Subject: Large pellet printer for moulds and furniture

We build workshop machines; sheet metal is our trade, with a small machining cell. Mould makers and furniture studios keep asking us for an enclosed 3D printer that works straight from plastic pellets, because filament costs them too much at this size. We expect to sell 120 a year.

It should print parts up to 1050 x 900 x 900 mm and 120 kg, and these must come out whole through the front. Customers use ordinary 2 to 5 mm moulding pellets, some glass filled, with melt temperatures up to 400 °C. We need 2.5 kg/h, head speeds of at least 100 mm/s, and a print surface that reaches 110 °C within 20 minutes. One filling must last five hours. Pellets are topped up from outside during a print, over an edge no higher than 1.5 m.

With its doors shut, the machine must stand within 2.6 x 2.0 m of floor and under 2.6 m of headroom. It may weigh 1000 kg at most. Two people should be able to roll it into place on a level floor, where it must then stand firm.

The workshops have 230 V single phase behind a 40 A fuse, and compressed air at 6 bar. There is no three-phase supply.

The operator must see the print with everything closed. Opening any door that gives reach to the moving axes must stop them, and nothing may sink or drop when the power fails.

We are aiming at a works cost of about 24,000 euros. At 120 a year we won't pay for moulds, casting patterns or press tools made for this product. Our press brake folds up to 2.5 m.

---

## What the numbers ask for

- **Melt:** 2.5 kg/h is 42 g a minute. Heating it to 400 °C at about 2 kJ/kg K takes 2.5/3600 x 375 x 2 = 0.52 kW.
- **Pressure:** I allow 100 bar at the nozzle. On a 20 mm bore that pushes the screw up with 10 MPa x 314 mm² = 3.1 kN.
- **Store:** five hours is 12.5 kg, or about 21 litres at 0.6 kg/l.
- **Supply:** 40 A at 230 V is 9.2 kW, and most of it must go to the bed.

## What moves, and what stands still

|Question|Option|At the brief's limits|Result|
|---|---|---|---|
|Height and depth axes|Bed slides front to rear|900 bed + 900 travel leaves 200 of the 2000 mm for walls, doors and electrics|Rejected|
| |Bed sinks|The lift carries about 60 kg of heated bed, rising to 180 kg as the part grows|Rejected|
| |Bed fixed, whole XY gantry rises|The lift's load stays constant and the part rests on the base|Chosen|
|Pellet store|On the head|12.5 kg to accelerate|Rejected|
| |Outside hopper, air feed to a small cup|About 0.2 kg of pellets on the head|Chosen|
|Depth drive|A motor at each side|Two motors and drives to keep in step|Rejected on cost|
| |One motor, two line shafts|Both belts are tied together mechanically|Chosen|
|Frame|Full-height weldment|Guide seats to machine on a tall frame|Rejected on cost|
| |Slotted profiles on a welded base|Sawn lengths, squared at assembly|Chosen|

The price is three energy chains and a tall hood. At the top of its travel the head reaches 1922 mm above the floor. The roof leaves 381 mm over it for the pellet hose.

## Lifting and driving the gantry

Each side has two 20 x 5 ball screws and two 25 mm rods, so each Y beam is held at two places. One motor per side turns both screws by belts. At 3.5 N m and 90% efficiency it gives 2π x 3.5 x 0.9 / 0.005 = 4.0 kN; I count on 3.4 kN after friction. Even a 150 kg gantry needs only 1.5 kN in all. These screws can run back under load, so both motors have spring brakes.

X and Y use toothed belts on 20-tooth pulleys, 100 mm a turn. Through 5:1, a motor at 600 rpm gives 200 mm/s. Travels are 1200 x 1000 x 1000 mm.

## From pellet to bead

The vertical screw is 19.85 mm in a 20 mm bore. Its metering channel holds 103 mm² x 17.5 mm = 1.8 cm³ a turn. Drag flow moves about half, so 2.5 kg/h needs some 46 rpm at 1 g/cm³; the drive gives 120. A feed root of 11 mm would leave a channel (20 - 11) / 2 = 4.5 mm deep, too shallow for 5 mm pellets. At 9.5 mm the channel is 5.25 mm deep. It holds 239 mm² x 17.5 mm = 4.2 cm³ a turn, or 2.5 g of loose pellets, where 0.9 g is needed. At the rated 29 N m this root, the thinnest, sees 16 x 29,000 / (π x 9.5³) = 172 MPa of shear. The melt's thrust adds 3100 / 71 = 44 MPa of compression. Together they come to about 300 MPa, against a yield strength of some 800 MPa. At the reducer's limit of 44 N m it is about 455 MPa.

The barrel's wall is 10 mm, and 5 mm remains under the thermocouple holes. Hoop stress there is about 26 MPa. The thrust returns through four M6 screws at 785 N each, or 39 MPa. Their preload comes on top and is still to be worked out, as hot screws grow more than the ceramic and lose part of it.

Between barrel and feed throat lies 12 mm of machinable ceramic. With 350 K across it, it passes about 1.5 x 0.00246 x 350 / 0.012 = 110 W. Stainless steel would pass ten times that. A finned cooler with two fans takes the heat from the throat.

## A hot bed that stays put

Four 1400 W mats heat a 1240 x 1060 x 10 mm aluminium plate. Plate, foil and build sheet store about 47 kJ/K, so 85 K takes 4.0 MJ / 5.6 kW = 12 minutes before losses. With every load on, the machine draws 33.6 A.

The plate is pinned on the middle one of nine jack posts and slides on the others. At 110 °C its corner seats move out 1.4 mm; the slots allow 2. If all 120 kg stood on one post, its 9.4 mm thread relief, which is bored 6 mm for the plate's screw, would carry 29 MPa.

## Materials and processes without tooling

|Pieces|Material|Process and what it asks|
|---|---|---|
|Base tubes, bearers|Mild steel S235|Sawn, drilled, welded|
|Posts, doors, band, hood, walls of the electrical bay|Steel DC01, 1.5 and 2 mm|Laser and fold; inside radius equals thickness; longest fold 1832 mm|
|Frame and gantry beams|Aluminium 6063-T6|Stock slotted profile, sawn; some drilled or tapped|
|Lift blocks, carriages, throat, thrust housing|Aluminium 6061-T6|Milled; related seats bored in one set-up|
|Screw, barrel, feed liner|Nitriding steel 31CrMoV9|Turned and nitrided against glass filler; barrel honed, screw and liner ground|
|Barrel cap; nozzle|42CrMo4; H13|Turned|
|Heat break|Machinable ceramic|Turned, drilled|
|Bed plate; build sheet|Tooling plate; G10 laminate|Routed|
|Hopper, chute, handles|Stainless 304|Rolled, spun, turned, bent|
|Receiver cup and lid|ASA|Filament printing, as a mould is ruled out|

Bought parts are the motors, reducers, ball screws, guides, belts, chains, heaters, switchgear, sensors, castors, hinges and latches. Most are catalogue types; the ball screws' ends are machined to order.

## Building from the floor up

1. Weld and coat the base; fit castors.
2. Bolt down the floor rails, lower on both pre-built lifts, and erect the frame.
3. Fit the bed posts, lagging, plate and sheet.
4. Fit Y beams and drive, carriages, X beam, head and chains. Then take the bed off again, set and lock its posts to a gauge on the head, and refit it.
5. Fit the electrical bay, wiring, posts and feeder.
6. Close with side and rear leaves, band, hood and front doors.

## Check against the brief

|Target|Verdict|
|---|---|
|Part 1050 x 900 x 900|Met: travel 1200 x 1000 x 1000|
|Out through the front|Met: 1271 mm between the doors at a right angle, and 1000 mm under the raised nozzle. Folded right back, the right door covers the control panel, so the stop button sits in the band above the doors, 1682 mm up|
|Part of 120 kg|Posts met: 29 MPa against a yield strength of some 190; sag of the plate to be tested|
|Pellets 2 to 5 mm, 2.5 kg/h, 400 °C|5 mm pellets fit by calculation: the feed channel is (20 - 9.5) / 2 = 5.25 mm deep. Feeding and the rest to be tested; the two band heaters may run at 440 and 450 °C. Melt and heat break take 0.66 of their 0.8 kW; the barrel's own losses must be worked out before release, and stronger bands chosen if they exceed the rest|
|100 mm/s|Met by calculation: 200|
|110 °C in 20 min|12 min before losses; to be tested|
|Five hours a filling|Met: about 27 litres|
|Filling edge 1.5 m|Met: 1342 mm|
|2.6 x 2.0 m floor, 2.6 m high|Met: 2284 over hopper lid and mains gland, 1816 over handles and lid, 2305 high|
|1000 kg|About 810 kg estimated against my own aim of 750; to be weighed|
|Rolled by two, stands firm|Four 500 kg castors with wind-down feet; push, and firmness on the feet, to be tested|
|230 V, 40 A|Met: 33.6 A|
|Air at 6 bar|Regulated to 4 bar; consumption to be tested|
|View of the print|Met: a 412 x 1148 mm window in each front door|
|Doors stop the axes|Switches on both front doors and all four side leaves; to be tested|
|Nothing drops|Spring brakes on both lifts; to be tested|
|24,000 euros|Not costed; stock profile, one Y motor and catalogue drives serve it, but a priced parts list has to show it|
|No product tooling, 2.5 m brake|Met: no moulds, patterns or press tools, only turned formers for spinning; longest fold 1832 mm|

Weak spots that stay open:

- The ceramic and its four steel screws together pass some 140 W. At the cooler's 0.45 K/W that lifts the throat about 60 K above the air. In a warm chamber this comes close to its 120 °C cut-out, so it needs an early test. Air at 60 °C would trip it: the chamber's temperature has to be calculated first, and the cooler enlarged if it gets that warm.
- The X drive's end passes the lift's top plates with 4 mm to spare, and its cheek passes 2 mm under the cable trough's posts. Both need checking at assembly. Before that, the tolerances must be added up. If they use up the first gap, the cheeks must move inward; if the second, the posts and the chain's tow arm must be made taller.
- Heaters stay on when a door opens, so that a print can resume. Hot parts remain hot. Both front doors and all four side leaves therefore carry hot-surface signs, and heat-proof gloves must come with the machine, as nozzles are cleaned and changed hot; they aren't in the model yet. A risk assessment must decide whether that is enough.
- The side leaf beside the hopper opens only 69.5°. Access for service is to be tried there.
- The earth screw in the 2 mm gear plate takes only 2 N m. It should get a clinch nut, which isn't drawn yet.

design.py (build123d, millimetres) builds the pieces and their assembly, and ends with product, the parts list, where each made piece names the folder of its shop programs. Its other words: bodies: what moves as one, the first standing still; joins: how the copies of a body hold; joints: a tree, each at 0 in the pose drawn; stops: copies that meet at the end of a range; couples: gears, screws, belts and cables; order: each copy with the way it comes from, and how far; show: about six seconds of the product at work; carries: the load of its use; yearly: how many are made in a year; spec: the ratings, loads, sizes and flows of such a product; drives: what moves each axis; tools: tool points with their payload; harnesses: wires and cables with their ends, holds and runs, cut to length. Part 1 of 9:

FILE: design.py
"""Enclosed large-format pellet printer: a screw extruder on a rising XY gantry over a fixed, heated bed."""

import math
from collections import defaultdict
from contextlib import contextmanager
from functools import cache

from build123d import *


X, Y, Z = Vector(1, 0, 0), Vector(0, 1, 0), Vector(0, 0, 1)
SIDES = (-1, 1)
CLEARANCE = {3: 3.4, 4: 4.5, 5: 5.5, 6: 6.6, 8: 9}
HEX_NUT = {4: (7, 3.2), 6: (10, 5.2)}  # ISO 4032: across flats, height
COUNTERBORE = {4: 8, 5: 10, 6: 11, 8: 14}
PITCH = {3: 0.5, 4: 0.7, 5: 0.8, 6: 1, 8: 1.25, 12: 1.75}
KEY = {12: (4, 2.5, 1.8), 14: (5, 3, 2.3)}  # DIN 6885, by shaft: width, depth in the shaft, depth in the hub
LEAD = 0.5  # the lead-in of seats, pilots and shaft ends
CIRCLIP = {12: (11.5, 1.1, 15.4), 28: (29.4, 1.3, 24.6)}  # DIN 471 and 472: groove, its width, the ring's free edge
CLINCH_HOLE, STANDOFF_D = 6.4, {3: 4.2, 5: 7.1}  # holes for M5 self-clinching nuts, and for standoffs
SKIN_T, POST_T = 1.5, 2  # every bend has an inside radius of one thickness

# Body
WIDTH, DEPTH, HEIGHT = 1840, 1640, 2305
HALF_W, HALF_D = WIDTH / 2, DEPTH / 2
CASTER_H, PAD_T, PAD_W = 102, 8, 110
CASTER_X, CASTER_YS = 820, (-765, 670)
CASTER_PLATE, CASTER_PLATE_T, CASTER_PITCH = 100, 5, 84
WHEEL_D, WHEEL_W, WHEEL_LEAD, FOOT_TRAIL, FORK_W = 63, 30, 25, 28, 56
TUBE_W, TUBE_H, TUBE_WALL, TUBE_R = 60, 120, 4, 6
FLOOR_T = 2
SLING_X, SLING_HOLE = 730, 40
BASE_Z = CASTER_H + PAD_T
FLOOR_Z = BASE_Z + TUBE_H + FLOOR_T
WALL_H = 1410
BAND_Z = FLOOR_Z + WALL_H
BAND_H, BAND_CHAMFER = 256, 68
HOOD_Z = BAND_Z + BAND_H
BAND_OPEN_X, BAND_OPEN_Y = 740, 715
BAND_FOOT_SIDE, BAND_FOOT_FRONT = 60, 32
HOOD_X, HOOD_Y, HOOD_LEAN, HOOD_FLANGE = 765, 740, 20, 24
HOOD_H = HEIGHT - HOOD_Z - SKIN_T
HOOD_INSET = HOOD_H * math.tan(math.radians(HOOD_LEAN))
HOOD_SCREWS, HOOD_SCREW_OUT = (-550, 0, 550), 15
LAMP_AT, LAMP_D, LAMP_FOOT_D, LAMP_H, LAMP_LENS, LAMP_PCD = (812, -778), 48, 76, 180, (72, 168), 54

# Corner posts, measured from the outer corner
FRONT_POST_W, REAR_POST_W, POST_D, POST_RETURN = 247, 175, 195, 30
POST_PLATE_T, POST_PLATE_SIDE, POST_PLATE_FRONT = 6, 60, 28
POST_FOOT_HOLES = {w: [(30, 50), (30, 160), (w - 30, 17)] for w in (FRONT_POST_W, REAR_POST_W)}
POST_HEAD_HOLES = {w: [(30, 75), (30, 135), (w - 55, 17)] for w in (FRONT_POST_W, REAR_POST_W)}
POST_W = {-1: FRONT_POST_W, 1: REAR_POST_W}
PANEL_AT, PANEL_W, PANEL_H, PANEL_DEPTH = (805, 1368), 206, 352, 13
SCREEN_AT, SCREEN_W, SCREEN_H, SCREEN_STUDS = (2, 28), 102, 168, (96, 196)
USB_AT, START_AT = (-74, 42), (-74, -18)
STOP_RISE = 40  # the stop button sits in the band: on the panel, the right door would cover it when folded back
DEVICE_HOLE, NOTCH_W, NOTCH_SPAN = 22.5, 3.2, 24.1  # 22 mm panel devices, IEC 60947-5-1
VENT_AT, VENT_W, VENT_CUT, VENT_PITCH = (728, 802), 150, 125, 137
INLET_AT, INLET_W, INLET_H, INLET_DEPTH = (728, 450), 130, 215, 45
GLAND_DROP, GLAND_THREAD = 66, 32
SWITCH_AT, SWITCH_SQUARE, INLET_STUD_RISE = (832, 660), 6, 70  # the main switch is in the back of the rear right post

# Doors
DOOR_GAP = 3
DOOR_Z = FLOOR_Z + WALL_H / 2
DOOR_W, DOOR_H, DOOR_T = HALF_W - FRONT_POST_W - 1.5 * DOOR_GAP, WALL_H - 2 * DOOR_GAP, 28
DOOR_X = (DOOR_W + DOOR_GAP) / 2
DOOR_OPEN, DOOR_SWING, LEAF_SWING, HOPPER_LEAF_SWING = {-1: 97, 1: 96}, 180, 109, 69.5
WINDOW_W, WINDOW_H, WINDOW_R = 412, 1148, 28
GLASS_T, GLASS_LAP, GASKET_T, REBATE, BEAD_T = 4, 8, 1.5, 28, 2
BAR_W, BAR_T, BAR_OUT, LONG_BAR_HOLES, SHORT_BAR_HOLES = 16, 5, 17, (-440, 0, 440), (-120, 120)
BAR_X, BAR_Y = WINDOW_W / 2 + BAR_OUT, WINDOW_H / 2 + BAR_OUT
BEAD_SCREWS = [(s * BAR_X, v) for s in SIDES for v in LONG_BAR_HOLES] + [(u, s * BAR_Y) for s in SIDES for u in SHORT_BAR_HOLES]
STILE_W, STILE_L, STILE_WALL, STILE_R = DOOR_T - 2 * SKIN_T, DOOR_H - 20, 1.5, 3
DOOR_RAIL_L, DOOR_RAIL_Y = WINDOW_W + 3 * REBATE, (WINDOW_H + STILE_W) / 2 + REBATE
HINGE_X, HINGE_ZS = HALF_W - FRONT_POST_W - DOOR_GAP / 2, (-520, 0, 520)
HINGE_H, HINGE_LEAF, HINGE_T = 70, 28, 8
HINGE_HOLES = [(19, -22), (19, 22)]
HANDLE_X, HANDLE_D, HANDLE_WALL, HANDLE_L, HANDLE_R, HANDLE_OUT = 42, 32, 1.5, 836, 2600, 90
HANDLE_POST_D, HANDLE_POST_L, HANDLE_POST_PITCH = 24, HANDLE_OUT - 28, 620
HANDLE_SWEEP = math.degrees(math.asin(HANDLE_L / 2 / HANDLE_R))
DOOR_HINGE_HOLES = [(HINGE_X - DOOR_X - u, z + v) for z in HINGE_ZS for u, v in HINGE_HOLES]
DOOR_HANDLE_HOLES = [(HANDLE_X - DOOR_X, s * HANDLE_POST_PITCH / 2) for s in SIDES]
MAGNET_D, MAGNET_T, MAGNET_X = 25, 7, 25
HEEL_GAP = 5  # the heel of a pivoted leaf sweeps 2.9 toward its post
LEAF_W, LEAF_H, LEAF_T = HALF_D - POST_D - DOOR_GAP / 2 - HEEL_GAP, WALL_H - 7, 20
PIVOT_IN, PIVOT_D, PIVOT_HOLE, PIVOT_SPIGOT = 10, 8, 8.5, 6
SHOOT_ASIDE, SHOOT_OUT, SHOOT_THROW, SHOOT_CASE, SHOOT_KNOB = 130, 12, 13, (4, 74), 28  # the shoot bolts stand in line with the pivots
STIFFENER_W, STIFFENER_H, STIFFENER_WALL, STIFFENER_R, SIDE_STIFFENER_L = 40, 20, 1.2, 2.5, LEAF_H - 13
LATCH_IN, LATCH_Z, LATCH_W, LATCH_H, LATCH_PITCH, LATCH_SPINDLE = 60, 990, 28, 126, 112, 36
CATCH_PITCH, CATCH_W, CATCH_H, STRIKE_W, STRIKE_H, STRIKE_TAB, STRIKE_IN = 60, 20, 24, 50, 30, 16, 4
INTERLOCK_IN, INTERLOCK_ASIDE, INTERLOCK_D, INTERLOCK_L, CODE_MAGNET_IN, CODE_MAGNET_D = 16, 90, 12, 36, 13, 10
SEAL_W, SEAL_T, SEAL_START = 10, 10, 45
SEAL_L = DOOR_W - SEAL_START - DOOR_GAP
SIGN_W, SIGN_H, SIGN_T, SIGN_RISE = 100, 86, 0.5, 638  # hot-surface signs, so far above the middle of each door
EARTH_LUG_T, LEAF_STUD_RISE, LEAF_STUD_IN = 1, 120, 11.5  # a leaf's earth stud stands in its hinge edge
LOCK_WASHER_D, LOCK_WASHER_T, LOCK_WASHER_TEETH, EARTH_NUT_TRAVEL = 11, 0.7, 8, 14  # DIN 6797 A, under each earth stud's nut
BAY_EARTH_AT, SIDE_EARTH_AT, MAIN_EARTH_AT, FRAME_EARTH_AT = (650, 770), (870, 530), (760, 770), (885, 400)  # earth screws in the base's rim

# Rear wall and electrical bay
REAR_W = WIDTH - 2 * REAR_POST_W
BAY_Y, BAY_H, BAY_FOOT = HALF_D - POST_D + POST_T, 698, 60
BAY_W, BAY_Z = WIDTH - 4 * POST_T, FLOOR_Z + BAY_H
BAY_LEAF_W, BAY_LEAF_H = REAR_W / 2 - DOOR_GAP / 2 - HEEL_GAP, BAY_H - 7
LINTEL_H = 58
REAR_H = WALL_H - BAY_H - LINTEL_H - 2 * DOOR_GAP
REAR_Z = BAND_Z - DOOR_GAP - REAR_H / 2
REAR_SCREW_PITCH, REAR_STIFFENER_PITCH, REAR_STIFFENER_L, RETURN_HOLE = 560, 425, REAR_W - 10, 18
REAR_SCREW_ZS = [BAY_Z + LINTEL_H / 2] + [REAR_Z + s * REAR_SCREW_PITCH / 2 for s in SIDES]
BULKHEAD_SCREW_IN, BULKHEAD_SCREW_ZS = 22, (220, 400)
SPARE_HOLE, SPARE_HOLES = 4, [(-675, 376), (-675, 392), (-712, 255), (-680, 255)]  # two pairs, for cable ties
GROMMET_HOLE, FEEDER_GROMMET_HOLE, FEEDER_GROMMET_Z = 40, 20, 330
LIFT_CABLE_X, GANTRY_CABLE_X, BED_CABLE_X, LIFT_BUNDLE = 838, 720, 603, 14
LIFT_TIE_YS, GANTRY_TIE_YS = range(-20, 600, 150), (235, 380)
GEAR_PLATE_W, GEAR_PLATE_H, GEAR_PLATE_T, GEAR_PLATE_Z, GEAR_STANDOFF = 1400, 600, 2, 590, 10
GEAR_PLATE_HOLES = [(x, z) for x in (-670, 0, 670) for z in (-280, 280)]
DIN_L, DIN_AT, DIN_HOLES = 1000, (-150, 137), (-485, 0, 485)
DUCT_L, DUCT_W, DUCT_H, DUCT_SLOT, DUCT_HOLES = 1280, 40, 80, 13, (-600, 0, 600)
DUCT_ZS = LOW_DUCT, MID_DUCT, TOP_DUCT = -235, 20, 255
MODULE, DRIVE_ROW = 18, -108  # the units stand in line with the ducts' slots, which are one module apart
BOARD_AT = (330, DRIVE_ROW)
EARED_UNITS = {  # places in modules, width, height, depth
    "Mains filter": ([-32], 60, 126, 50),
    "Terminal strip": ([-24], 162, 60, 48),
    "Stepper drive": ([-15.5, -11.5, -7.5, -3.5], 48, 126, 97),
    "Servo drive": ([1.5], 50, 156, 115),
    "Temperature limiter": ([7], 72, 90, 80),
}
RAIL_UNITS = {
    "Main breaker": ([-31.5], 36, 85, 75),
    "Contactor": ([-28], 54, 85, 75),
    "Circuit breaker": ([*range(-25, -19), -18], 17.8, 85, 75),
    "Heater relay": (range(-16, -5, 2), 22.5, 100, 110),
    "Drive supply": ([-1], 86, 125, 130),
    "Control supply": ([4], 40, 125, 115),
    "Safety relay": ([7], 54, 100, 115),
}
EAR, SHELF_DROP, TERMINAL_PITCH, PLATE_EARTH_AT = 7, 20, 7, (-18 * MODULE, -80)
BUSBAR_WAYS, BUSBAR_LEVEL, BUSBAR_PIN = 6, 35, (4, 11, 1.5)
FILTER_STUD_AT, FILTER_STUD_L = (MODULE, 48, EARED_UNITS["Mains filter"][3]), 10
LIMIT_NETS = [f"LIMIT{k}_{leg}" for k in (1, 2) for leg in ("MINUS", "PLUS")]
TERMINAL_BLOCKS = {  # pitch, height, depth, and the net of each way from way 1 onward. A bridge joins neighbouring ways of one net
    "Terminal strip": (MODULE / 2, *EARED_UNITS["Terminal strip"][2:], ["PE"] * 6 + ["L_BAND1", "L_BAND2"] + ["N_ON"] * 6 + [f"L_BED{k}" for k in (1, 2, 3, 4)]),
    "Heater terminals": (6, 42, 22, ["L_BAND1", "L_BAND2", "N_ON", "PE"]),
    "Head terminals": (3.5, 42, 22, ["BLOWER", "THROAT_FAN", "PROBE_DOWN", "PROBE", "RECEIVER_LEVEL", "GND"] + ["+24V"] * 3
                       + ["TC1_MINUS", "TC1_PLUS", "TC2_MINUS", "TC2_PLUS"] + LIMIT_NETS),
}
HEAD_BLOCK_YS = {"Heater terminals": 31, "Head terminals": -20}  # 230 V and 24 V stand 9 apart, with the earth way between them
BOARD_W, BOARD_H, BOARD_T, BOARD_STANDOFF, SOCKET_X, SOCKET_Y = 200, 130, 1.6, 8, 91, 54
BOARD_HOLES = [(x, y) for x in (-95, 0, 95) for y in (-60, 60)]
DRIVE_ENABLES = {"X": "XY", "Y": "XY", "ZL": "Z", "ZR": "Z", "E": "E"}
BOARD_SOCKETS = {  # J1 onward: x, y, turn, and the nets from pin 1 onward
    "supply": (-SOCKET_X, -10, 90, ["+24V_IN", "GND"]),
    **{f"drive {axis}": (17 * k - 82, SOCKET_Y, 0, [f"{axis}_STEP", f"{axis}_DIR", f"{group}_ENABLE", "ALARM", "GND"]) for k, (axis, group) in enumerate(DRIVE_ENABLES.items())},
    "heater relays": (16, SOCKET_Y, 0, ["+24V", "BED1", "BED2", "BED3", "BED4", "BAND1", "BAND2"]),
    "filter fan": (33, SOCKET_Y, 0, ["+24V", "FILTER_FAN"]),
    "lamp": (46, SOCKET_Y, 0, ["+24V", "LAMP_RED", "LAMP_GREEN", "LAMP_BLUE"]),
    "panel": (65, SOCKET_Y, 0, ["+24V", "START_LIGHT", "SCREEN_TX", "SCREEN_RX", "START", "GND"]),
    "safety relay": (82, SOCKET_Y, 0, ["+24V", "+24V_SAFE", "GUARDS", "GND"]),
    **{f"lift {axis}": (SOCKET_X, y, 90, ["+24V_SAFE", "BRAKE", "+24V", "GND", "Z_LIMIT"]) for axis, y in (("ZL", 24), ("ZR", 6))},
    "gantry": (SOCKET_X, -12, 90, ["+24V", "GND", "X_HOME", "Y_HOME", "LIGHT"]),
    **{f"thermistor {k}": (11 * k - 94, -SOCKET_Y, 0, [f"NTC{k}", "GND"]) for k in (1, 2, 3, 4)},
    **{f"thermocouple {k}": (17 * k - 50, -SOCKET_Y, 0, [f"TC{k}_MINUS", f"TC{k}_PLUS"]) for k in (1, 2)},
    "head": (19, -SOCKET_Y, 0, ["+24V", "GND", "PROBE", "RECEIVER_LEVEL", "PROBE_DOWN", "THROAT_FAN", "BLOWER"]),
    **{f"home {axis}": (x, -SOCKET_Y, 0, ["+24V", "GND", f"{axis}_HOME"]) for axis, x in (("ZL", 40), ("ZR", 55))},
    "feeder": (74, -SOCKET_Y, 0, ["+24V_SAFE", "VALVE", "+24V", "GND", "HOPPER_LEVEL"]),
}

# Inner frame. Slots as (mouth, lip, floor, width under the lips, core): I8 on the 40 grid, B6 on the 20 grid
GRID = 40
SLOT = {40: (8.2, 4.5, 12.25, 20, 6.8), 20: (6.2, 1.5, 5.5, 11, 5.5)}
SLOT_NAME = {40: "I8", 20: "B6"}
FRAME_X, FRAME_FRONT, FRAME_REAR = 810, -765, 510
CROSS_L, SIDE_L = 2 * FRAME_X - GRID, FRAME_REAR - FRAME_FRONT - GRID
SIDE_START = FRAME_FRONT + GRID / 2
MID_RAIL_Z, UPPER_RAIL_Z, REAR_STUD_X = 930, 1210, 500
LOWER_STUD_L, UPPER_STUD_L = MID_RAIL_Z - FLOOR_Z - 1.5 * GRID, BAND_Z - MID_RAIL_Z - 1.5 * GRID
GUSSET_L, GUSSET_T, GUSSET_HOLE = 58, 5, 38
MID_Y = -165  # middle of the bed and of the lifting screws
BEARER_PITCH = 435
BEARER_YS = (MID_Y - BEARER_PITCH, MID_Y, MID_Y + BEARER_PITCH, CASTER_YS[1])
ANCHOR_YS, ANCHOR_SINK = (BEARER_YS[0], BEARER_YS[2]), 13
DECK_IN, DECK_OUT, DECK_T = 630, 848, 4
DECK_RAIL_X = DECK_IN + GRID / 2
DECK_Z = FLOOR_Z + GRID + DECK_T
DECK_SCREW_YS = (-690, MID_Y, 430)
HATCH_XS, HATCH_YS, HATCH_LAP, HATCH_END = (684, 776), ((52, 182), (226, 366)), 15, 372  # openings over the Z belts, from the motor

# Bed
BED_W, BED_D, BED_T = 1240, 1060, 10
FOIL_T, BACKING_T, SHEET_T, FOIL_HOLE = 1.5, 1, 1.5, 22  # magnetic foil on the plate, and the build sheet on its steel backing
BED_Z = DECK_Z
BED_POST_X, BED_POST_AF, BED_POST_HEAD, JACK_THREAD, JACK_BAR_W, JACK_BAR_T = 540, 19, 12, 12, 30, 10
JACK_HOLE, JACK_BAR_L = JACK_THREAD + 1, 2 * (BED_POST_X + JACK_BAR_W)
BED_POST_H, JACK_REACH = BED_Z - SHEET_T - BACKING_T - FOIL_T - BED_T - FLOOR_Z, FLOOR_T + TUBE_WALL + JACK_BAR_T
BED_POSTS = [(i * BED_POST_X, j * BEARER_PITCH) for i in (-1, 0, 1) for j in (-1, 0, 1)]
SHOULDER_D, SHOULDER_L, SHOULDER_THREAD_L, SHOULDER_SINK = 8, 10, 11, 6  # shoulder screw 8 x 10, M6, ISO 7379
BED_POST_TAP = SHOULDER_THREAD_L + 2
BED_SLOT_W, BED_RECESS_W, BED_RECESS, BED_GROWTH = 8.2, 14, 6.05, 2  # the corner seats move 1.8 outward at 130 C
BED_EYES, BED_EARTH_X = [(-300, 0), (300, 0), (0, -250), (0, 250)], 150  # M8 for eye bolts between the mats, and M5 for the earth wire in the rear edge
MAT_W, MAT_D, MAT_T, MAT_GAP, LAGGING_T, LAGGING_HOLE = 590, 500, 2, 30, 25, 23
LEAD_WELL, LEAD_CHANNEL = 75, 50  # cut out of the lagging for the mats' leads

TRAVEL_X, TRAVEL_Y, TRAVEL_Z = 1200, 1000, 1000
AT_X, AT_Y, AT_Z = 35, 30, 885
HEAD = Vector(AT_X, MID_Y + AT_Y, BED_Z + AT_Z)
OVERRUN_X, OVERRUN_Y = 2, 5  # from either end of the travel to its buffer
REACH_X, REACH_Y = TRAVEL_X / 2 + OVERRUN_X, TRAVEL_Y / 2 + OVERRUN_Y
RANGE_X = (-REACH_X - AT_X, REACH_X - AT_X)
RANGE_Y = (-REACH_Y - AT_Y, REACH_Y - AT_Y)
RANGE_Z = (-AT_Z, TRAVEL_Z - AT_Z)

# Catalogue parts of the drives
NEMA23 = dict(size=57, pitch=47.14, spigot=38.1, shaft=8, reach=21, length=112, flange=5, screw=4)
NEMA34 = dict(size=86, pitch=69.6, spigot=73, shaft=14, reach=37, length=165, flange=10, screw=6)
MOTOR_SEAT = NEMA23["spigot"] + 0.1
BELT_RATIO, GEARHEAD_L, X_MOTOR_L = 5, 53, 98  # planetary stages of the X and Y drives
BEARING = {"6001": (12, 28, 8, 17.1), "6002": (15, 32, 9, 20.4), "7002 pair": (15, 32, 18, 23), "7204": (20, 47, 14, 30)}  # bore, outside, width, over the inner ring
SEAT_GRIP, JOURNAL_GRIP, SLIP = 0.02, 0.01, 0.04  # housing seats are N7 and journals k6; pilots and hubs slip on
TEETH, BELT_PITCH, BELT_T = 20, 5, 1.7  # HTD 5M
PULLEY_R = (TEETH * BELT_PITCH / math.pi - 1.14) / 2
HUB_D, HUB_L, RIM_D, RIM_T, FLAT = 24, 8, 36, 1.5, 0.5
BELT_W, PULLEY_FACE, Z_BELT_W, Z_PULLEY_FACE = 15, 17, 9, 10.5
BELT_PLANE = HUB_L + RIM_T + PULLEY_FACE / 2
IDLER_PLANE, IDLER_SLEEVE_L = 11, 16.6
RAIL = {15: dict(w=15, h=15, hole=4.5, bore=7.5, sink=5.3), 20: dict(w=20, h=17.5, hole=6, bore=9.5, sink=8.5)}
RAIL_PITCH = 60
BLOCK = {15: dict(w=47, top=24, length=62, clear=4.3, holes=(38, 30), screw=5),  # flange block 15
         20: dict(w=44, top=30, length=78, clear=4.6, holes=(32, 36), screw=5)}  # square block 20
HOME_W, HOME_T, HOME_PITCH, HOME_REACH, HOME_BACK, HOME_SET, HOME_GAP = 32, 15, 20, 18, 10, 2, 2  # proximity switch

# Z axis
LIFT_X, SCREW_DY, ROD_GAP = 770, 405, 85
BALL_SCREW_D, BALL_SCREW_LEAD, SCREW_END_D, ROD_D = 20, 5, 12, 25
NUT_D, NUT_FLANGE_D, NUT_FLANGE_T, NUT_FLATS, NUT_PCD, NUT_L = 36, 58, 10, 44, 47, 50  # ball nut 20, DIN 69051
NUT_SEAT = NUT_D + 0.1
BUSH_D, BUSH_L, BUSH_FLANGE, BUSH_FLANGE_T, BUSH_PCD = 40, 59, 50, 8, 51  # flanged linear bush LM25
FOOT_D, FOOT_H, FOOT_PCD = 62, 21, 48
FOOT_BORE, FOOT_SINK, LOCK_NUT_D, LOCK_NUT_T = 28, 5, 25, 5
Z_MOTOR_X, Z_THREAD_END = 750, DECK_T + LOCK_NUT_T + 1
Z_RIM_L, Z_BELT_STEP = Z_PULLEY_FACE + 2 * RIM_T, Z_PULLEY_FACE + RIM_T
Z_RIM_DROP = {1: Z_THREAD_END + 0.5, -1: Z_THREAD_END + 0.5 + Z_BELT_STEP}  # from the deck's face to the rims of the rear and the front belt
SCREW_END_Z = -Z_RIM_DROP[-1] - Z_RIM_L
SCREW_KEY_ZS = (SCREW_END_Z + 3, -Z_THREAD_END - 3)
Z_BELT_L, Z_BELT_SPAN, TENSIONER_SLOT = 920, math.hypot(LIFT_X - Z_MOTOR_X, SCREW_DY), 20
TENSIONER_ASIDE = math.sqrt((Z_BELT_L - TEETH * BELT_PITCH - Z_BELT_SPAN) ** 2 - Z_BELT_SPAN ** 2) / 2
TOP_PLATE_T, TOP_PLATE_EDGE, FLOATING_SEAT = 14, 24, BEARING["6002"][1] + 0.02  # the seat is H7
TOP_PLATE_INNER = 19  # the ends of the X beam rise past this edge
LIFT_BLOCK_H, LIFT_BLOCK_OUT, LIFT_BLOCK_END, LIFT_BOLT_END, LIFT_BOLT_GRIP = 40, 27, 52, 40, 29
COLLAR_D, COLLAR_H, COLLAR_PAD = 45, 15, 6
Z_FLAG_W, Z_FLAG_REACH, Z_FLAG_RISE = 40, 59, 16

# Y axis
Y_BEAM_X, Y_BEAM_FRONT, Y_BEAM_REAR = 718, -740, 475
Y_BEAM_Z = HEAD.Z + 211  # middle of the 40 x 80 profile
Y_BEAM_IN, Y_BEAM_OUT, Y_BEAM_TOP = Y_BEAM_X - GRID / 2, Y_BEAM_X + GRID / 2, Y_BEAM_Z + GRID
TIE_Y, TIE_THREAD, FASTENER_T = Y_BEAM_REAR - GRID / 2, 25, 2.5
Y_SHAFT_RISE, Y_SHAFT_D, Y_SHAFT_BAR, Y_SHAFT_START, Y_SHAFT_NOSE, Y_SHAFT_FLAT = 31, 12, 15, 205, 16, 28
Y_SHAFT_Z = Y_BEAM_Z + Y_SHAFT_RISE
Y_IDLER_Y, Y_IDLER_PLATE_T, Y_IDLER_PITCH = -716, 4, 28
Y_BELT_X = Y_BEAM_IN - Y_IDLER_PLATE_T - IDLER_PLANE
Y_SHAFT_L = Y_BELT_X + PULLEY_FACE / 2 + RIM_T - Y_SHAFT_START
COUPLING_D, COUPLING_L = 30, 30
Y_REDUCER_X, Y_REDUCER_SNOUT, Y_REDUCER_IN, Y_REDUCER_OUT = 173, 15, 40, 30  # its output face, and what stands out of its body
Y_REDUCER_FOOT, Y_REDUCER_HOLES, Y_REDUCER_KEY = 72, (40, 60), 12
SHAFT_BLOCK_X, SHAFT_BLOCK_T, SHAFT_BLOCK_LIP, SHAFT_BLOCK_BORE, MOTOR_WALL_T = 663, 14, 3, 24, 6
Y_BEARING_X = SHAFT_BLOCK_X - SHAFT_BLOCK_LIP  # its outer face
STAND_T, STAND_L, STAND_HOLES, STAND_FILLET, ANGLE_LEG = 5, 56, (24, 44), 2, 60
LIGHT_TABS, LIGHT_START, LIGHT_L = (15, 540, 1065), -680, 1080
BUFFER_D, BUFFER_H, BUFFER_SEAT = 20, 20, 10

# X axis. The carriage is measured from the middle of its Y rail and the X beam's front face
HEAD_REACH = 90
X_FACE = HEAD.Y + HEAD_REACH
CARRIAGE_T, CARRIAGE_IN, CARRIAGE_OUT, CARRIAGE_FRONT = 10, 45, 27, 105
Y_BLOCK_YS = (-76, -6)
CARRIAGE_Z = Y_BEAM_TOP + BLOCK[15]["top"]
Y_RAIL_START = X_FACE + Y_BLOCK_YS[0] - BLOCK[15]["length"] / 2 + RANGE_Y[0]
Y_RAIL_L = 2 * REACH_Y + Y_BLOCK_YS[1] - Y_BLOCK_YS[0] + BLOCK[15]["length"]
X_BEAM_L, X_BEAM_Z = 1480, CARRIAGE_Z + CARRIAGE_T + GRID
X_RAIL_L, X_RAIL_Z, X_BLOCK_X = 1370, X_BEAM_Z + GRID / 2, 40
CHEEK_X, CHEEK_W, CHEEK_T, CHEEK_AXIS, CHEEK_FOOT_PITCH = 716, 58, 12, 104, 36
CHEEK_STEP, IDLER_BOSS_D, IDLER_SLOT = CHEEK_AXIS - CHEEK_W / 2 - 2, 16, 5
X_SHAFT_Z = X_BEAM_Z - GRID + CHEEK_AXIS
X_BELT_Y = X_FACE + 1 + BELT_PLANE
X_BUFFER_T = CHEEK_X - CHEEK_W / 2 - REACH_X - X_BLOCK_X - BLOCK[20]["length"] / 2
CLAMP_L, CLAMP_W, CLAMP_T, CLAMP_PITCH = 40, 20, 6, 24
Y_CLAMP_Y, TOOTH_GROOVE, TOOTH_SINK = -41, 3.1, 0.55
Y_FLAG_W, Y_FLAG_FOOT, Y_FLAG_PITCH = 26, 12, 14
Y_CLAMP_H = CARRIAGE_Z - Y_SHAFT_Z - PULLEY_R - BELT_T

# Head, measured from the nozzle's tip on the screw's axis
NOZZLE_GAP, NOZZLE_BORE, NOZZLE_AF, NOZZLE_THREAD, NOZZLE_CONE, NOZZLE_SEAT, NOZZLE_TOP, MELT_BORE = 0.3, 2, 19, 12, 7, 15, 28, 5
CAP_D, CAP_AF, CAP_STEP, CAP_THREAD, CAP_TOP = 35, 32, 26, 27, 58
NOZZLE_PITCH, NOZZLE_SHOULDER, CAP_PITCH, FUNNEL_D, FUNNEL_Z = 1, NOZZLE_SEAT - 0.5, 1.5, 8, 36
BARREL_D, BARREL_BORE, BARREL_Z, BARREL_TOP = 40, 20, 40, 249
BARREL_FLANGE_D, BARREL_FLANGE_T, BARREL_PCD, BARREL_NECK, SENSOR_DEPTH = 70, 8, 56, 24, 4
BREAK_BORE, BREAK_T, BREAK_SPIGOT, HOT_PLAY, NECK_GAP = 40, 12, 46, 0.1, 0.5  # the barrel touches nothing but the ceramic
HEATER_D, HEATER_L, HEATER_ZS, SENSOR_RISE, HEATER_SCREW_RISE = 50, 80, (26, 130), 57, 21
LUG_WAY, SENSOR_WAY = X.rotate(Axis.Z, 165), X.rotate(Axis.Z, 300)
WRAP_D, WRAP_Z, WRAP_L = 88, 115, 115
SCREW_D, SCREW_LEAD, FLIGHT_W, FEED_ROOT, METER_ROOT = 19.85, 20, 2.5, 9.5, 16.2  # the feed channel takes pellets of 5
SCREW_TIP, FLIGHT_Z, METER_END, FEED_START, FLIGHT_END, RELIEF_END, FLIGHT_TURNS = 37, 52, 132, 232, 316, 336, 14
HELIX_Z = FLIGHT_Z - 2 * FLIGHT_W  # where the flight's lower flank would cross +x
THROAT_Z, THROAT_H, THROAT_LEFT, THROAT_RIGHT = BARREL_TOP + BREAK_T, 80, 35, 67
LINER_D, LINER_BORE, LINER_L, LINER_WINDOW, LINER_EDGE = BARREL_NECK + 0.04, 20.4, 74, (9, 49), 2  # it stays tight in the warm throat
PORT_D, PORT_X, PORT_LEAN, PORT_DEPTH = 25, 49, 38, 78
CUT_OUT_AT, CUT_OUT_D, CUT_OUT_H, CUT_OUT_STUD = (-THROAT_LEFT, 12, 14), 16, 14, 6
COOLER_AT, COOLER_L, COOLER_H, COOLER_DEPTH, COOLER_BASE, COOLER_SCREWS = (16, 42), 100, 38, 26, 5, [(-46, 13), (46, -13)]
FINS, FIN_T, PILOT_L = 11, 1, 3
HOUSING_W, HOUSING_D, HOUSING_H, TIE_PITCH = 70, 90, 80, (52, 76)
HOUSING_Z = THROAT_Z + THROAT_H
THRUST_Z, SCREW_COLLAR_D, SCREW_COLLAR_T = HOUSING_Z + 10, 27, 6
RING_LIP_BORE, SCREW_END_PLAY = 22, 0.2
SLEEVE_Z, SLEEVE_D, SLEEVE_L = THRUST_Z + BEARING["7204"][2], 32, 60
DRIVE_D, SHANK_L, KEY_W, KEY_L, KEY_DEPTH, KEY_HUB = 14, 28, 5, 22, 3, 2.3  # keyed shaft 14, DIN 6885
DRIVE_FLANGE_T, DOWEL_D, DOWEL_L, DOWEL_PITCH = 10, 4, 12, 72
REDUCER_Z = HOUSING_Z + HOUSING_H + DRIVE_FLANGE_T
REDUCER_D, REDUCER_L, REDUCER_SPIGOT, REDUCER_PCD, REDUCER_REACH, REDUCER_RATIO = 60, 95, 40, 52, 35, 25  # planetary 60
GEARHEAD_SEAT = REDUCER_SPIGOT + 0.1
SERVO_W, SERVO_L, SERVO_SPIGOT, SERVO_PCD, SERVO_REACH = 60, 120, 50, 70, 30  # servo 60
CHUTE_X, CHUTE_D, CHUTE_WALL, CHUTE_L, CHUTE_PLATE_T, CHUTE_PITCH = 51, 30, 1.5, 145, 4, 50
RECEIVER_X, RECEIVER_D, RECEIVER_WALL, RECEIVER_SOCKET, RECEIVER_CONE, RECEIVER_H = 76, 80, 3, 45, 105, 175
RECEIVER_Z = HOUSING_Z + CHUTE_L - RECEIVER_SOCKET
SPIGOT_L, LEVEL_RISE, LEVEL_THREAD, RECEIVER_PLUG, LID_SCREW_GRIP = 30, 138, 18, 16, 10
LEVEL_PAD, LEVEL_PAD_T = RECEIVER_D / 2 + 1, 8
SOCKET_SLIT, SOCKET_LUG_X, SOCKET_LUG_W, SOCKET_LUG_H = 2, 23, 18, 26
HEAD_PLATE_T, HEAD_PLATE_Z, HEAD_PLATE_TOP = 10, 44, 430
HEAD_PLATE_Y = HEAD_REACH - BLOCK[20]["top"] - HEAD_PLATE_T
THROAT_SCREWS, THROAT_SINK = [(-24, 29), (-24, 45), (52, 9)], COOLER_DEPTH + 7
SHROUD_W, SHROUD_FRONT, SHROUD_Z, SHROUD_TOP, SHROUD_SCREW_ZS = 138, 65, 22, 438, (120, 380)
HEAD_PLATE_W = SHROUD_W - 2 * SKIN_T
PERFORATION_D, PERFORATION_PITCH, PERFORATION_Z, PERFORATION_GRID = 5, 12, 314, (9, 12)
FAN_W, FAN_T = 40, 15
BLOWER_X, BLOWER_D, BLOWER_T, BLOWER_Z, BLOWER_ASIDE, BLOWER_EARS = 45, 50, 15, 71, 15, [(-13, -19), (35, 20)]
BLOWER_SEAM = 9  # where the two shells of its case meet
BLOWER_MOUTH, BRACKET_T, BRACKET_H, BRACKET_FOOT, BRACKET_HOLE_X, BRACKET_PITCH = 45, 2.5, 52, 22, 56, 32
AIR_DUCT_W, AIR_DUCT_FLOOR, BLOWER_FACE = 24, 1.5, BLOWER_X + BLOWER_T
AIR_DUCT_SKIN = [(BLOWER_FACE + BRACKET_T, BLOWER_MOUTH), (55, 20), (32, 6)], [(26, 13), (38.5, 27), (BLOWER_X - 2, BLOWER_MOUTH)]  # the arcs of back and belly, in (x, z)
AIR_DUCT_BORE = [(BLOWER_FACE, BLOWER_MOUTH), (53.5, 21.5), (30, 7.3)], [(26, 11.4), (40, 26), (BLOWER_X + 0.5, BLOWER_MOUTH)]
PROBE_X, PROBE_W, PROBE_Z, PROBE_L, PROBE_DROP, PROBE_STROKE, PROBE_SCREWS = -8, 16, 56, 110, 45, 55, [(-14, 80), (14, 140)]
X_GRIP_Z, X_GRIP_H = 400, 20
PROBE_LEAD_X, PROBE_LEAD_Z = -58, 200
X_GRIP_REACH, X_GRIP_SLIT = X_BELT_Y - X_FACE + BLOCK[20]["top"], X_SHAFT_Z + PULLEY_R - HEAD.Z - X_GRIP_Z

# Energy chains, 30 x 30 inside, and what carries them
CHAIN_W, CHAIN_H, CHAIN_BORE, CHAIN_R, CHAIN_PITCH, CHAIN_SPARE = 42, 36, 30, 75, 30, 10
CHAIN_WALL = (CHAIN_H - CHAIN_BORE) / 2
CHAIN_SPAN = 2 * CHAIN_R + CHAIN_H + CHAIN_WALL  # between the faces that its two ends are screwed to
CHAIN_TONGUE, CHAIN_HOLES, CHAIN_TIE, CHAIN_FOOT_L, CHAIN_CHEEK_T = 14, [(-7, -14), (-7, 14)], 22, 30, 2
TIE_BRIDGE, TIE_SLOT, MOUNT_W, MOUNT_H, OUTLET_L, OUTLET_H = 12, (8, 5), 20, 6, 28, 16
ARM_T, TROUGH_T, TROUGH_W, TROUGH_H = 3, 2, 50, 18
Z_CHAIN_X, Z_CHAIN_Y, Z_BRACKET_W, Z_BRACKET_HOLES = 774, -45, 50, (18, 38)
Y_CHAIN_X, Y_CHAIN_Z, Y_CHAIN_AHEAD = -712, X_BEAM_Z + 100, 45
Y_CHAIN_Y = X_FACE - AT_Y - Y_CHAIN_AHEAD
Y_TROUGH_YS, Y_TROUGH_TIES, TROUGH_POST_YS, TROUGH_POST_W, TROUGH_POST_JOG, TROUGH_POST_PITCH = (-520, 490), (160, 310, 460), (-480, 150), 50, 15, 28
MAST_Y, MAST_W, MAST_JOG, MAST_PITCH, MAST_TIES = 425, 40, 19, 20, (70, 200)
Y_ARM_X, Y_ARM_W, Y_ARM_TIE, ARM_HEAD_W = 55, 50, 170, 40
X_CHAIN_X, X_CHAIN_Y, X_CHAIN_Z = ARM_HEAD_W / 2, 19, X_BEAM_Z + 90
X_TROUGH_L, X_TROUGH_H, X_TROUGH_SCREWS, X_TROUGH_TIES, X_WEB_TIES, X_WEB_TIE_DROP = 1240, 80, (-560, 0, 560), (-440, -295, -150), range(-440, 560, 140), 26
X_ARM_Z, X_ARM_FOOT = 421, 9
TIE_EARTH_X, POST_EARTH_RISE, TROUGH_EARTH_AT = -640, 128, (-560, 33, 0)  # earth screws of the tie beam and the troughs; the X belt's grip passes in front of the last

# Hopper and feeder
HOPPER_AT = (-1155, 716)
HOPPER_D, HOPPER_T, HOPPER_TOP, HOPPER_CONE_Z, LID_D, LID_SKIRT, KNOB_D, KNOB_H = 318, 1, 1342, 1082, 348, 9, 56, 11
NECK_D, NECK_TOP, NECK_Z, NECK_RING_D, NECK_RING_T = 120, 948, 802, 136, 6
NECK_WALL, NECK_L = 1.5, NECK_TOP - NECK_Z - 2 * NECK_RING_T
OUTLET_D, OUTLET_BORE, OUTLET_TOP, OUTLET_FLANGE_D, OUTLET_FLANGE_T, OUTLET_PCD = 46, 40, 762, 90, 6, 70
CONE_LIP = 2.5
SEAM_GAP = 0.7  # the cones' slanted edges meet their neighbours at the inside corner
FEEDER_W, FEEDER_D, FEEDER_Z, FEEDER_TOP = 302, 172, 250, 724
FEEDER_H, FEEDER_TOP_T = FEEDER_TOP - FEEDER_Z, 4
FEEDER_SCREWS = [(s * (FEEDER_D / 2 - 18), z) for s in SIDES for z in (60, FEEDER_H - 60)]
FEEDER_SLOT, FEEDER_SLOT_PITCH, FEEDER_SLOT_GRID, FEEDER_SLOT_Z = (56, 6), (20, 70), (11, 5), 518
AIR_UNIT_W, AIR_UNIT_PITCH, AIR_PORT_H, ELBOW_OUT, ELBOW_REACH, AIR_HOSE_D = 48, 34, 24, 11, 20, 8
VALVE_AT = (-230, 230)
REGULATOR_AT = (VALVE_AT[0] + AIR_UNIT_W + 2 * ELBOW_OUT, 100)
G_QUARTER, G_EIGHTH = 13.16, 9.73
G_PITCH = {G_QUARTER: 1.337, G_EIGHTH: 0.907}
INJECTOR_W, INJECTOR_H, INJECTOR_AXIS, INJECTOR_THROAT, INJECTOR_FUNNEL, INJECTOR_BACK, HOPPER_SENSOR_DROP = 70, 110, 85, 22, (30, 45.6), 15, 16
JET_AF, JET_HEAD, JET_BORE, JET_FEED, JET_THROAT, JET_L = 19, 10, 4, 6, 11, 42
PIPE_D, PIPE_WALL, PIPE_R, PIPE_X, PIPE_KNEE, PIPE_END, PIPE_SOCKET = 28, 1.5, 84, -894, 1570, 110, 12
PIPE_Z = FEEDER_TOP - FEEDER_TOP_T - INJECTOR_AXIS
PIPE_START = HOPPER_AT[0] + INJECTOR_W / 2 - PIPE_SOCKET
HOSE_D, HOSE_BORE, CUFF_D, CUFF_BORE, CUFF_L, CUFF_GRIP, HANGER_DROP = 32, 25, 36, PIPE_D - 0.4, 45, 25, 90
HANGER_AT, HANGER_WAY = Vector(-100, 0, HEIGHT - SKIN_T - HANGER_DROP), (X - Y).normalized()
HOSE_R, HOSE_LOOP_L, HOSE_LOOP = 170, 1800, [(330, -230, -20), (600, 40, -60), (330, 280, -100), (211, -20, -200)]  # the loop, from the hanger


# ---------------------------------------------------------------- sketches and features

def corners(w, h, z=None):
    """The four corners of a rectangle about the origin."""
    return [(i * w / 2, j * h / 2) + (() if z is None else (z,)) for i in SIDES for j in SIDES]


def bolt_circle(d, z, count=4, start=45):
    return [(d / 2 * math.cos(a), d / 2 * math.sin(a), z) for a in (math.radians(start + 360 * k / count) for k in range(count))]


def row_of(count, pitch):
    """Evenly spaced places about 0."""
    return [pitch * (k - (count - 1) / 2) for k in range(count)]


def raised(points, z):
    return [(x, y, z) for x, y in points]


def outline(points, plane=Plane.XY):
    """A closed outline through (x, y) or (x, y, corner radius)."""
    with BuildSketch() as s:
        with BuildLine():
            Polyline(*[p[:2] for p in points], close=True)
        make_face()
        for radius in sorted({p[2] for p in points if len(p) > 2 and p[2]}):
            fillet([s.vertices().sort_by_distance((*p[:2], 0))[0] for p in points if p[2:] == (radius,)], radius)
    return plane * s.sketch


def half_section(points):
    """An outline in (radius, z), to revolve about Z."""
    return outline(points, Plane.XZ)


def folded(points, t, plane=Plane.XY):
    """The section of a folded sheet. The points follow one face, and the metal lies to their left."""
    line = [Vector(p) for p in points]
    left = [Z.cross((b - a).normalized()) for a, b in zip(line, line[1:])]
    near, far = [], []
    for p, before, after in zip(line, [left[0], *left], [*left, left[-1]]):
        q, turn = p + (before + after) * (t / (1 + before.dot(after))), before.cross(after).Z
        radii = (0, 0) if abs(turn) < 1e-6 else (2 * t, t) if turn > 0 else (t, 2 * t)
        near.append((p.X, p.Y, radii[0]))
        far.append((q.X, q.Y, radii[1]))
    return outline(near + far[::-1], plane)


def box_section(w, h, wall, radius, plane=Plane.XY):
    with BuildSketch(plane) as s:
        RectangleRounded(w, h, radius)
        RectangleRounded(w - 2 * wall, h - 2 * wall, radius - wall, mode=Mode.SUBTRACT)
    return s.sketch


@cache
def slotted_section(grid, cells):
    """A slotted aluminium profile, one grid wide in x and so many cells high in y."""
    mouth, lip, floor, wide, core = SLOT[grid]
    face, knee = grid / 2, lip + 0.075 * grid
    half = [(face + 1, mouth / 2), (face - lip, mouth / 2), (face - lip, wide / 2), (face - knee, wide / 2), (face - floor, wide / 2 - floor + knee)]
    slot = outline(half + [(u, -v) for u, v in half[::-1]])
    with BuildSketch() as s:
        RectangleRounded(grid, grid * cells, grid / 10)
        for k in range(cells):
            with Locations((0, grid * (k - (cells - 1) / 2))):
                Circle(core / 2, mode=Mode.SUBTRACT)
                for angle in [0, 180] + [270] * (k == 0) + [90] * (k == cells - 1):
                    add(slot, rotation=angle, mode=Mode.SUBTRACT)
        if grid == GRID:
            with Locations(corners(grid - 10, grid * cells - 10)):
                Rectangle(5, 5, mode=Mode.SUBTRACT)
            if cells == 2:
                Rectangle(grid - 6, 15, mode=Mode.SUBTRACT)
    return s.sketch


def setback(t, angle=90):
    """From the sharp outside corner of a bend back to where the bend begins."""
    return 2 * t * math.tan(math.radians(abs(angle)) / 2)


def flange(plane, a, b, leg, t, angle=90, flare=0):
    """Folds a flange from the edge a-b of the sheet that lies on plane, left of that edge. A positive angle folds it up."""
    start, end = plane.from_local_coords(a), plane.from_local_coords(b)
    length = (end - start).length
    root = Plane(start, end - start, plane.z_dir)
    pivot = 2 * t if angle > 0 else -t
    edge = outline([(0, 0), (length, 0), (length, t), (0, t)], Plane(root.location * Plane.XZ.location))
    revolve(edge, Axis(root.from_local_coords((0, 0, pivot)), root.x_dir * -math.copysign(1, angle)), abs(angle))
    flat = Plane(root.location * Pos(0, 0, pivot) * Rot(-angle, 0, 0) * Pos(0, 0, -pivot))
    extrude(outline([(0, 0), (-flare, -leg), (length + flare, -leg), (length, 0)], flat), t, flat.z_dir)


def pan(w, h, depth, t):
    """A sheet w x h outside on z = 0, with all four edges folded up to depth."""
    a, b = w / 2 - setback(t), h / 2 - setback(t)
    rim = [(-a, -b), (a, -b), (a, b), (-a, b)]
    extrude(outline(rim), t, Z)
    for start, end in zip(rim, rim[1:] + rim[:1]):
        flange(Plane.XY, start, end, depth - setback(t), t)


def slab(xs, ys, zs, radius=0, mode=Mode.ADD):
    """A rectangle between xs and ys, with round corners, extruded between zs."""
    (x0, x1), (y0, y1) = sorted(xs), sorted(ys)
    extrude(outline([(x0, y0, radius), (x1, y0, radius), (x1, y1, radius), (x0, y1, radius)], Plane.XY.offset(min(zs))), abs(zs[1] - zs[0]), Z, mode=mode)


def boss(points, way, d, length, mode=Mode.ADD):
    with Locations([Plane(Vector(p), z_dir=way) for p in points]):
        Cylinder(d / 2, length, align=(Align.CENTER, Align.CENTER, Align.MIN), mode=mode)


def disc(d, z0, z1, mode=Mode.ADD):
    boss([(0, 0, z0)], Z, d, z1 - z0, mode)


def bore(d, z0, z1):
    disc(d, z0, z1, Mode.SUBTRACT)


def drill(points, way, d, depth):
    """Holes that start at the points. A tapped hole is drawn at its thread's major diameter."""
    boss(points, way, d, depth, Mode.SUBTRACT)


def counterbore(points, way, screw, depth, sink):
    drill(points, way, CLEARANCE[screw], depth)
    drill(points, way, COUNTERBORE[screw], sink)


def countersink(points, way, screw, depth):
    """For ISO 10642 heads, 2.24 d across."""
    drill(points, way, CLEARANCE[screw], depth)
    with Locations([Plane(Vector(p), z_dir=way) for p in points]):
        Cone(1.12 * screw, screw / 2, 0.62 * screw, align=(Align.CENTER, Align.CENTER, Align.MIN), mode=Mode.SUBTRACT)

def seat(points, way, d, depth, both=False):
    """Bores that take a bearing or a pilot, with a lead-in at the mouth or at both ends."""
    drill(points, way, d, depth)
    mouths = [Plane(Vector(p), z_dir=way) for p in points] + [Plane(Vector(p) + way * depth, z_dir=-way) for p in points if both]
    with Locations(mouths):
        Cone(d / 2 + LEAD, d / 2, LEAD, align=(Align.CENTER, Align.CENTER, Align.MIN), mode=Mode.SUBTRACT)


def male_thread(d, pitch, shoulder, end, run_out=2):
    """In (radius, z), from its relief of so many pitches at a shoulder to its chamfered end."""
    way, depth = math.copysign(1, end - shoulder), 0.75 * pitch
    relief = shoulder + way * run_out * pitch
    return [(d / 2 - depth, shoulder), (d / 2 - depth, relief), (d / 2, relief), (d / 2, end - way * depth), (d / 2 - depth, end)]


def female_thread(d, pitch, mouth, floor):
    """In (radius, z), from its mouth to its relief at the floor."""
    relief = floor - math.copysign(2 * pitch, floor - mouth)
    return [(d / 2, mouth), (d / 2, relief), (d / 2 + 0.2, relief), (d / 2 + 0.2, floor)]


def hexagon(af, z):
    with BuildSketch(Plane.XY.offset(z)) as s:
        RegularPolygon(af / 2, 6, major_radius=False)
    return s.sketch


def shaft_flat(d, z0, z1):
    """The flat for a set screw, on the +x side."""
    slab((d / 2 - FLAT, d), (-d, d), (z0, z1), mode=Mode.SUBTRACT)


def fitted_key(d, z0, z1, mode=Mode.ADD):
    """The key of a bought shaft, or its seat, on the +y side."""
    w, sunk, _ = KEY[d]
    with BuildSketch(Plane((0, d / 2 - sunk, (z0 + z1) / 2), Z, Y), mode=Mode.PRIVATE) as s:
        SlotOverall(z1 - z0, w)
    extrude(s.sketch, w, Y, mode=mode)


def key_outline(z):
    """A parallel key, DIN 6885 A, on the floor of its seat on the +x side."""
    with BuildSketch(Plane.YZ.offset(DRIVE_D / 2 - KEY_DEPTH)) as s:
        with Locations((0, z)):
            SlotOverall(KEY_L, KEY_W, rotation=90)
    return s.sketch


def tie_slots(planes, t):
    """Pairs of slots in a sheet that lies under the planes. A cable along x is tied to the bridge between them."""
    with BuildSketch(*planes, mode=Mode.PRIVATE) as s:
        with GridLocations(0, TIE_BRIDGE + TIE_SLOT[1], 1, 2):
            Rectangle(*TIE_SLOT)
    extrude(s.sketch, t, -planes[0].z_dir, mode=Mode.SUBTRACT)


# ---------------------------------------------------------------- base

def post_holes(pattern):
    """A pattern of the corner posts' plates, in the product's x and y."""
    return [(sx * (HALF_W - u), sy * (HALF_D - v)) for sx in SIDES for sy in SIDES for u, v in pattern[POST_W[sy]]]


CATCH_IN = LEAF_T + CATCH_W / 2
SIDE_PIVOTS = corners(WIDTH - 2 * PIVOT_IN, DOOR_GAP + 2 * (LEAF_W - PIVOT_IN))
BAY_PIVOTS = [(s * (DOOR_GAP / 2 + BAY_LEAF_W - PIVOT_IN), HALF_D - PIVOT_IN) for s in SIDES]
SIDE_PINS = SIDE_PIVOTS + corners(WIDTH - 2 * PIVOT_IN, 2 * SHOOT_ASIDE)  # holes for pivots and shoot bolts
BAY_PINS = BAY_PIVOTS + [(s * SHOOT_ASIDE, HALF_D - PIVOT_IN) for s in SIDES]
STRAP_SCREWS = [(s * BAY_EARTH_AT[0], BAY_EARTH_AT[1]) for s in SIDES] + corners(2 * SIDE_EARTH_AT[0], 2 * SIDE_EARTH_AT[1])
CATCH_SCREWS = corners(WIDTH - 2 * CATCH_IN, CATCH_PITCH) + [(s * CATCH_PITCH / 2, HALF_D - CATCH_IN) for s in SIDES]
BASE_TAPS = post_holes(POST_FOOT_HOLES) + CATCH_SCREWS + STRAP_SCREWS + [MAIN_EARTH_AT, FRAME_EARTH_AT]
ANCHOR_XS = [s * x for s in SIDES for x in (FRAME_X, DECK_RAIL_X)]
BED_POST_XS = (-BED_POST_X, 0, BED_POST_X)


def skirt_tube(length, reach, turn):
    """A mitred tube of the base's rim, along x with its outer face on y = 0. It lies reach from the middle, turned by turn."""
    def own(points):
        moved = [Vector(x, y, TUBE_H).rotate(Axis.Z, -turn) + Y * reach for x, y in points]
        return [q for q in moved if q.Y < min(TUBE_W, length / 2 - abs(q.X))]

    with BuildPart() as p:
        extrude(box_section(TUBE_W, TUBE_H, TUBE_WALL, TUBE_R, Plane((0, TUBE_W / 2, TUBE_H / 2), Y, X)), length / 2, both=True)
        extrude(outline([(-length / 2, 0), (0, -length / 2), (length / 2, 0), (0, length / 2)]), TUBE_H, Z, mode=Mode.INTERSECT)
        drill(own(BASE_TAPS), -Z, 6, TUBE_WALL)
        if pivots := own(SIDE_PINS + BAY_PINS):
            drill(pivots, -Z, PIVOT_HOLE, TUBE_WALL)
    return p.part


def make_base_front_tube():
    return skirt_tube(WIDTH, HALF_D, 0)


def make_base_rear_tube():
    return skirt_tube(WIDTH, HALF_D, 180)


def make_base_side_tube():
    return skirt_tube(DEPTH, HALF_W, 90)


def bearer(hole):
    with BuildPart() as p:
        extrude(box_section(TUBE_W, TUBE_H, TUBE_WALL, TUBE_R, Plane((0, 0, TUBE_H / 2), Y, X)), HALF_W - TUBE_W, both=True)
        drill([(x, 0, TUBE_H) for x in ANCHOR_XS], -Z, 8, TUBE_WALL)
        drill([(x, 0, TUBE_H) for x in BED_POST_XS], -Z, hole, TUBE_WALL)
        drill([(x, -TUBE_W / 2, TUBE_H / 2) for x in (-SLING_X, 0, SLING_X)], Y, SLING_HOLE, TUBE_W)  # for slings
    return p.part


def make_base_bearer():
    return bearer(JACK_HOLE)


def make_bay_bearer():
    return bearer(8)


def make_jack_bar():
    """Welded inside a bearer, under its top wall, it gives the bed's posts their thread"""
    with BuildPart() as p:
        with BuildSketch():
            Rectangle(JACK_BAR_L, JACK_BAR_W)
        extrude(amount=JACK_BAR_T)
        drill([(x, 0, 0) for x in BED_POST_XS], Z, JACK_THREAD, JACK_BAR_T)
    return p.part


def make_floor_sheet():
    with BuildPart() as p:
        with BuildSketch():
            RectangleRounded(WIDTH, DEPTH, 2)
            with Locations(BASE_TAPS):
                Circle(CLEARANCE[6] / 2, mode=Mode.SUBTRACT)
            with Locations(SIDE_PINS + BAY_PINS):
                Circle(PIVOT_HOLE / 2, mode=Mode.SUBTRACT)
            with Locations([(x, y) for x in ANCHOR_XS for y in ANCHOR_YS] + [(x, BEARER_YS[3]) for x in BED_POST_XS]):
                Circle(CLEARANCE[8] / 2, mode=Mode.SUBTRACT)
            with Locations([(x, MID_Y + y) for x, y in BED_POSTS]):
                Circle(JACK_HOLE / 2, mode=Mode.SUBTRACT)
        extrude(amount=FLOOR_T)
    return p.part


def make_caster_pad():
    with BuildPart() as p:
        with BuildSketch():
            RectangleRounded(PAD_W, PAD_W, 8)
        extrude(amount=PAD_T)
        drill(corners(CASTER_PITCH, CASTER_PITCH, 0), Z, 8, PAD_T)
    return p.part


def make_caster_plate():
    with BuildPart() as p:
        with BuildSketch(Plane.XY.offset(CASTER_H)):
            RectangleRounded(CASTER_PLATE, CASTER_PLATE, 8)
        extrude(amount=-CASTER_PLATE_T)
        drill(corners(CASTER_PITCH, CASTER_PITCH, CASTER_H), -Z, CLEARANCE[8], CASTER_PLATE_T)
        disc(40, 86, CASTER_H - CASTER_PLATE_T)
    return p.part
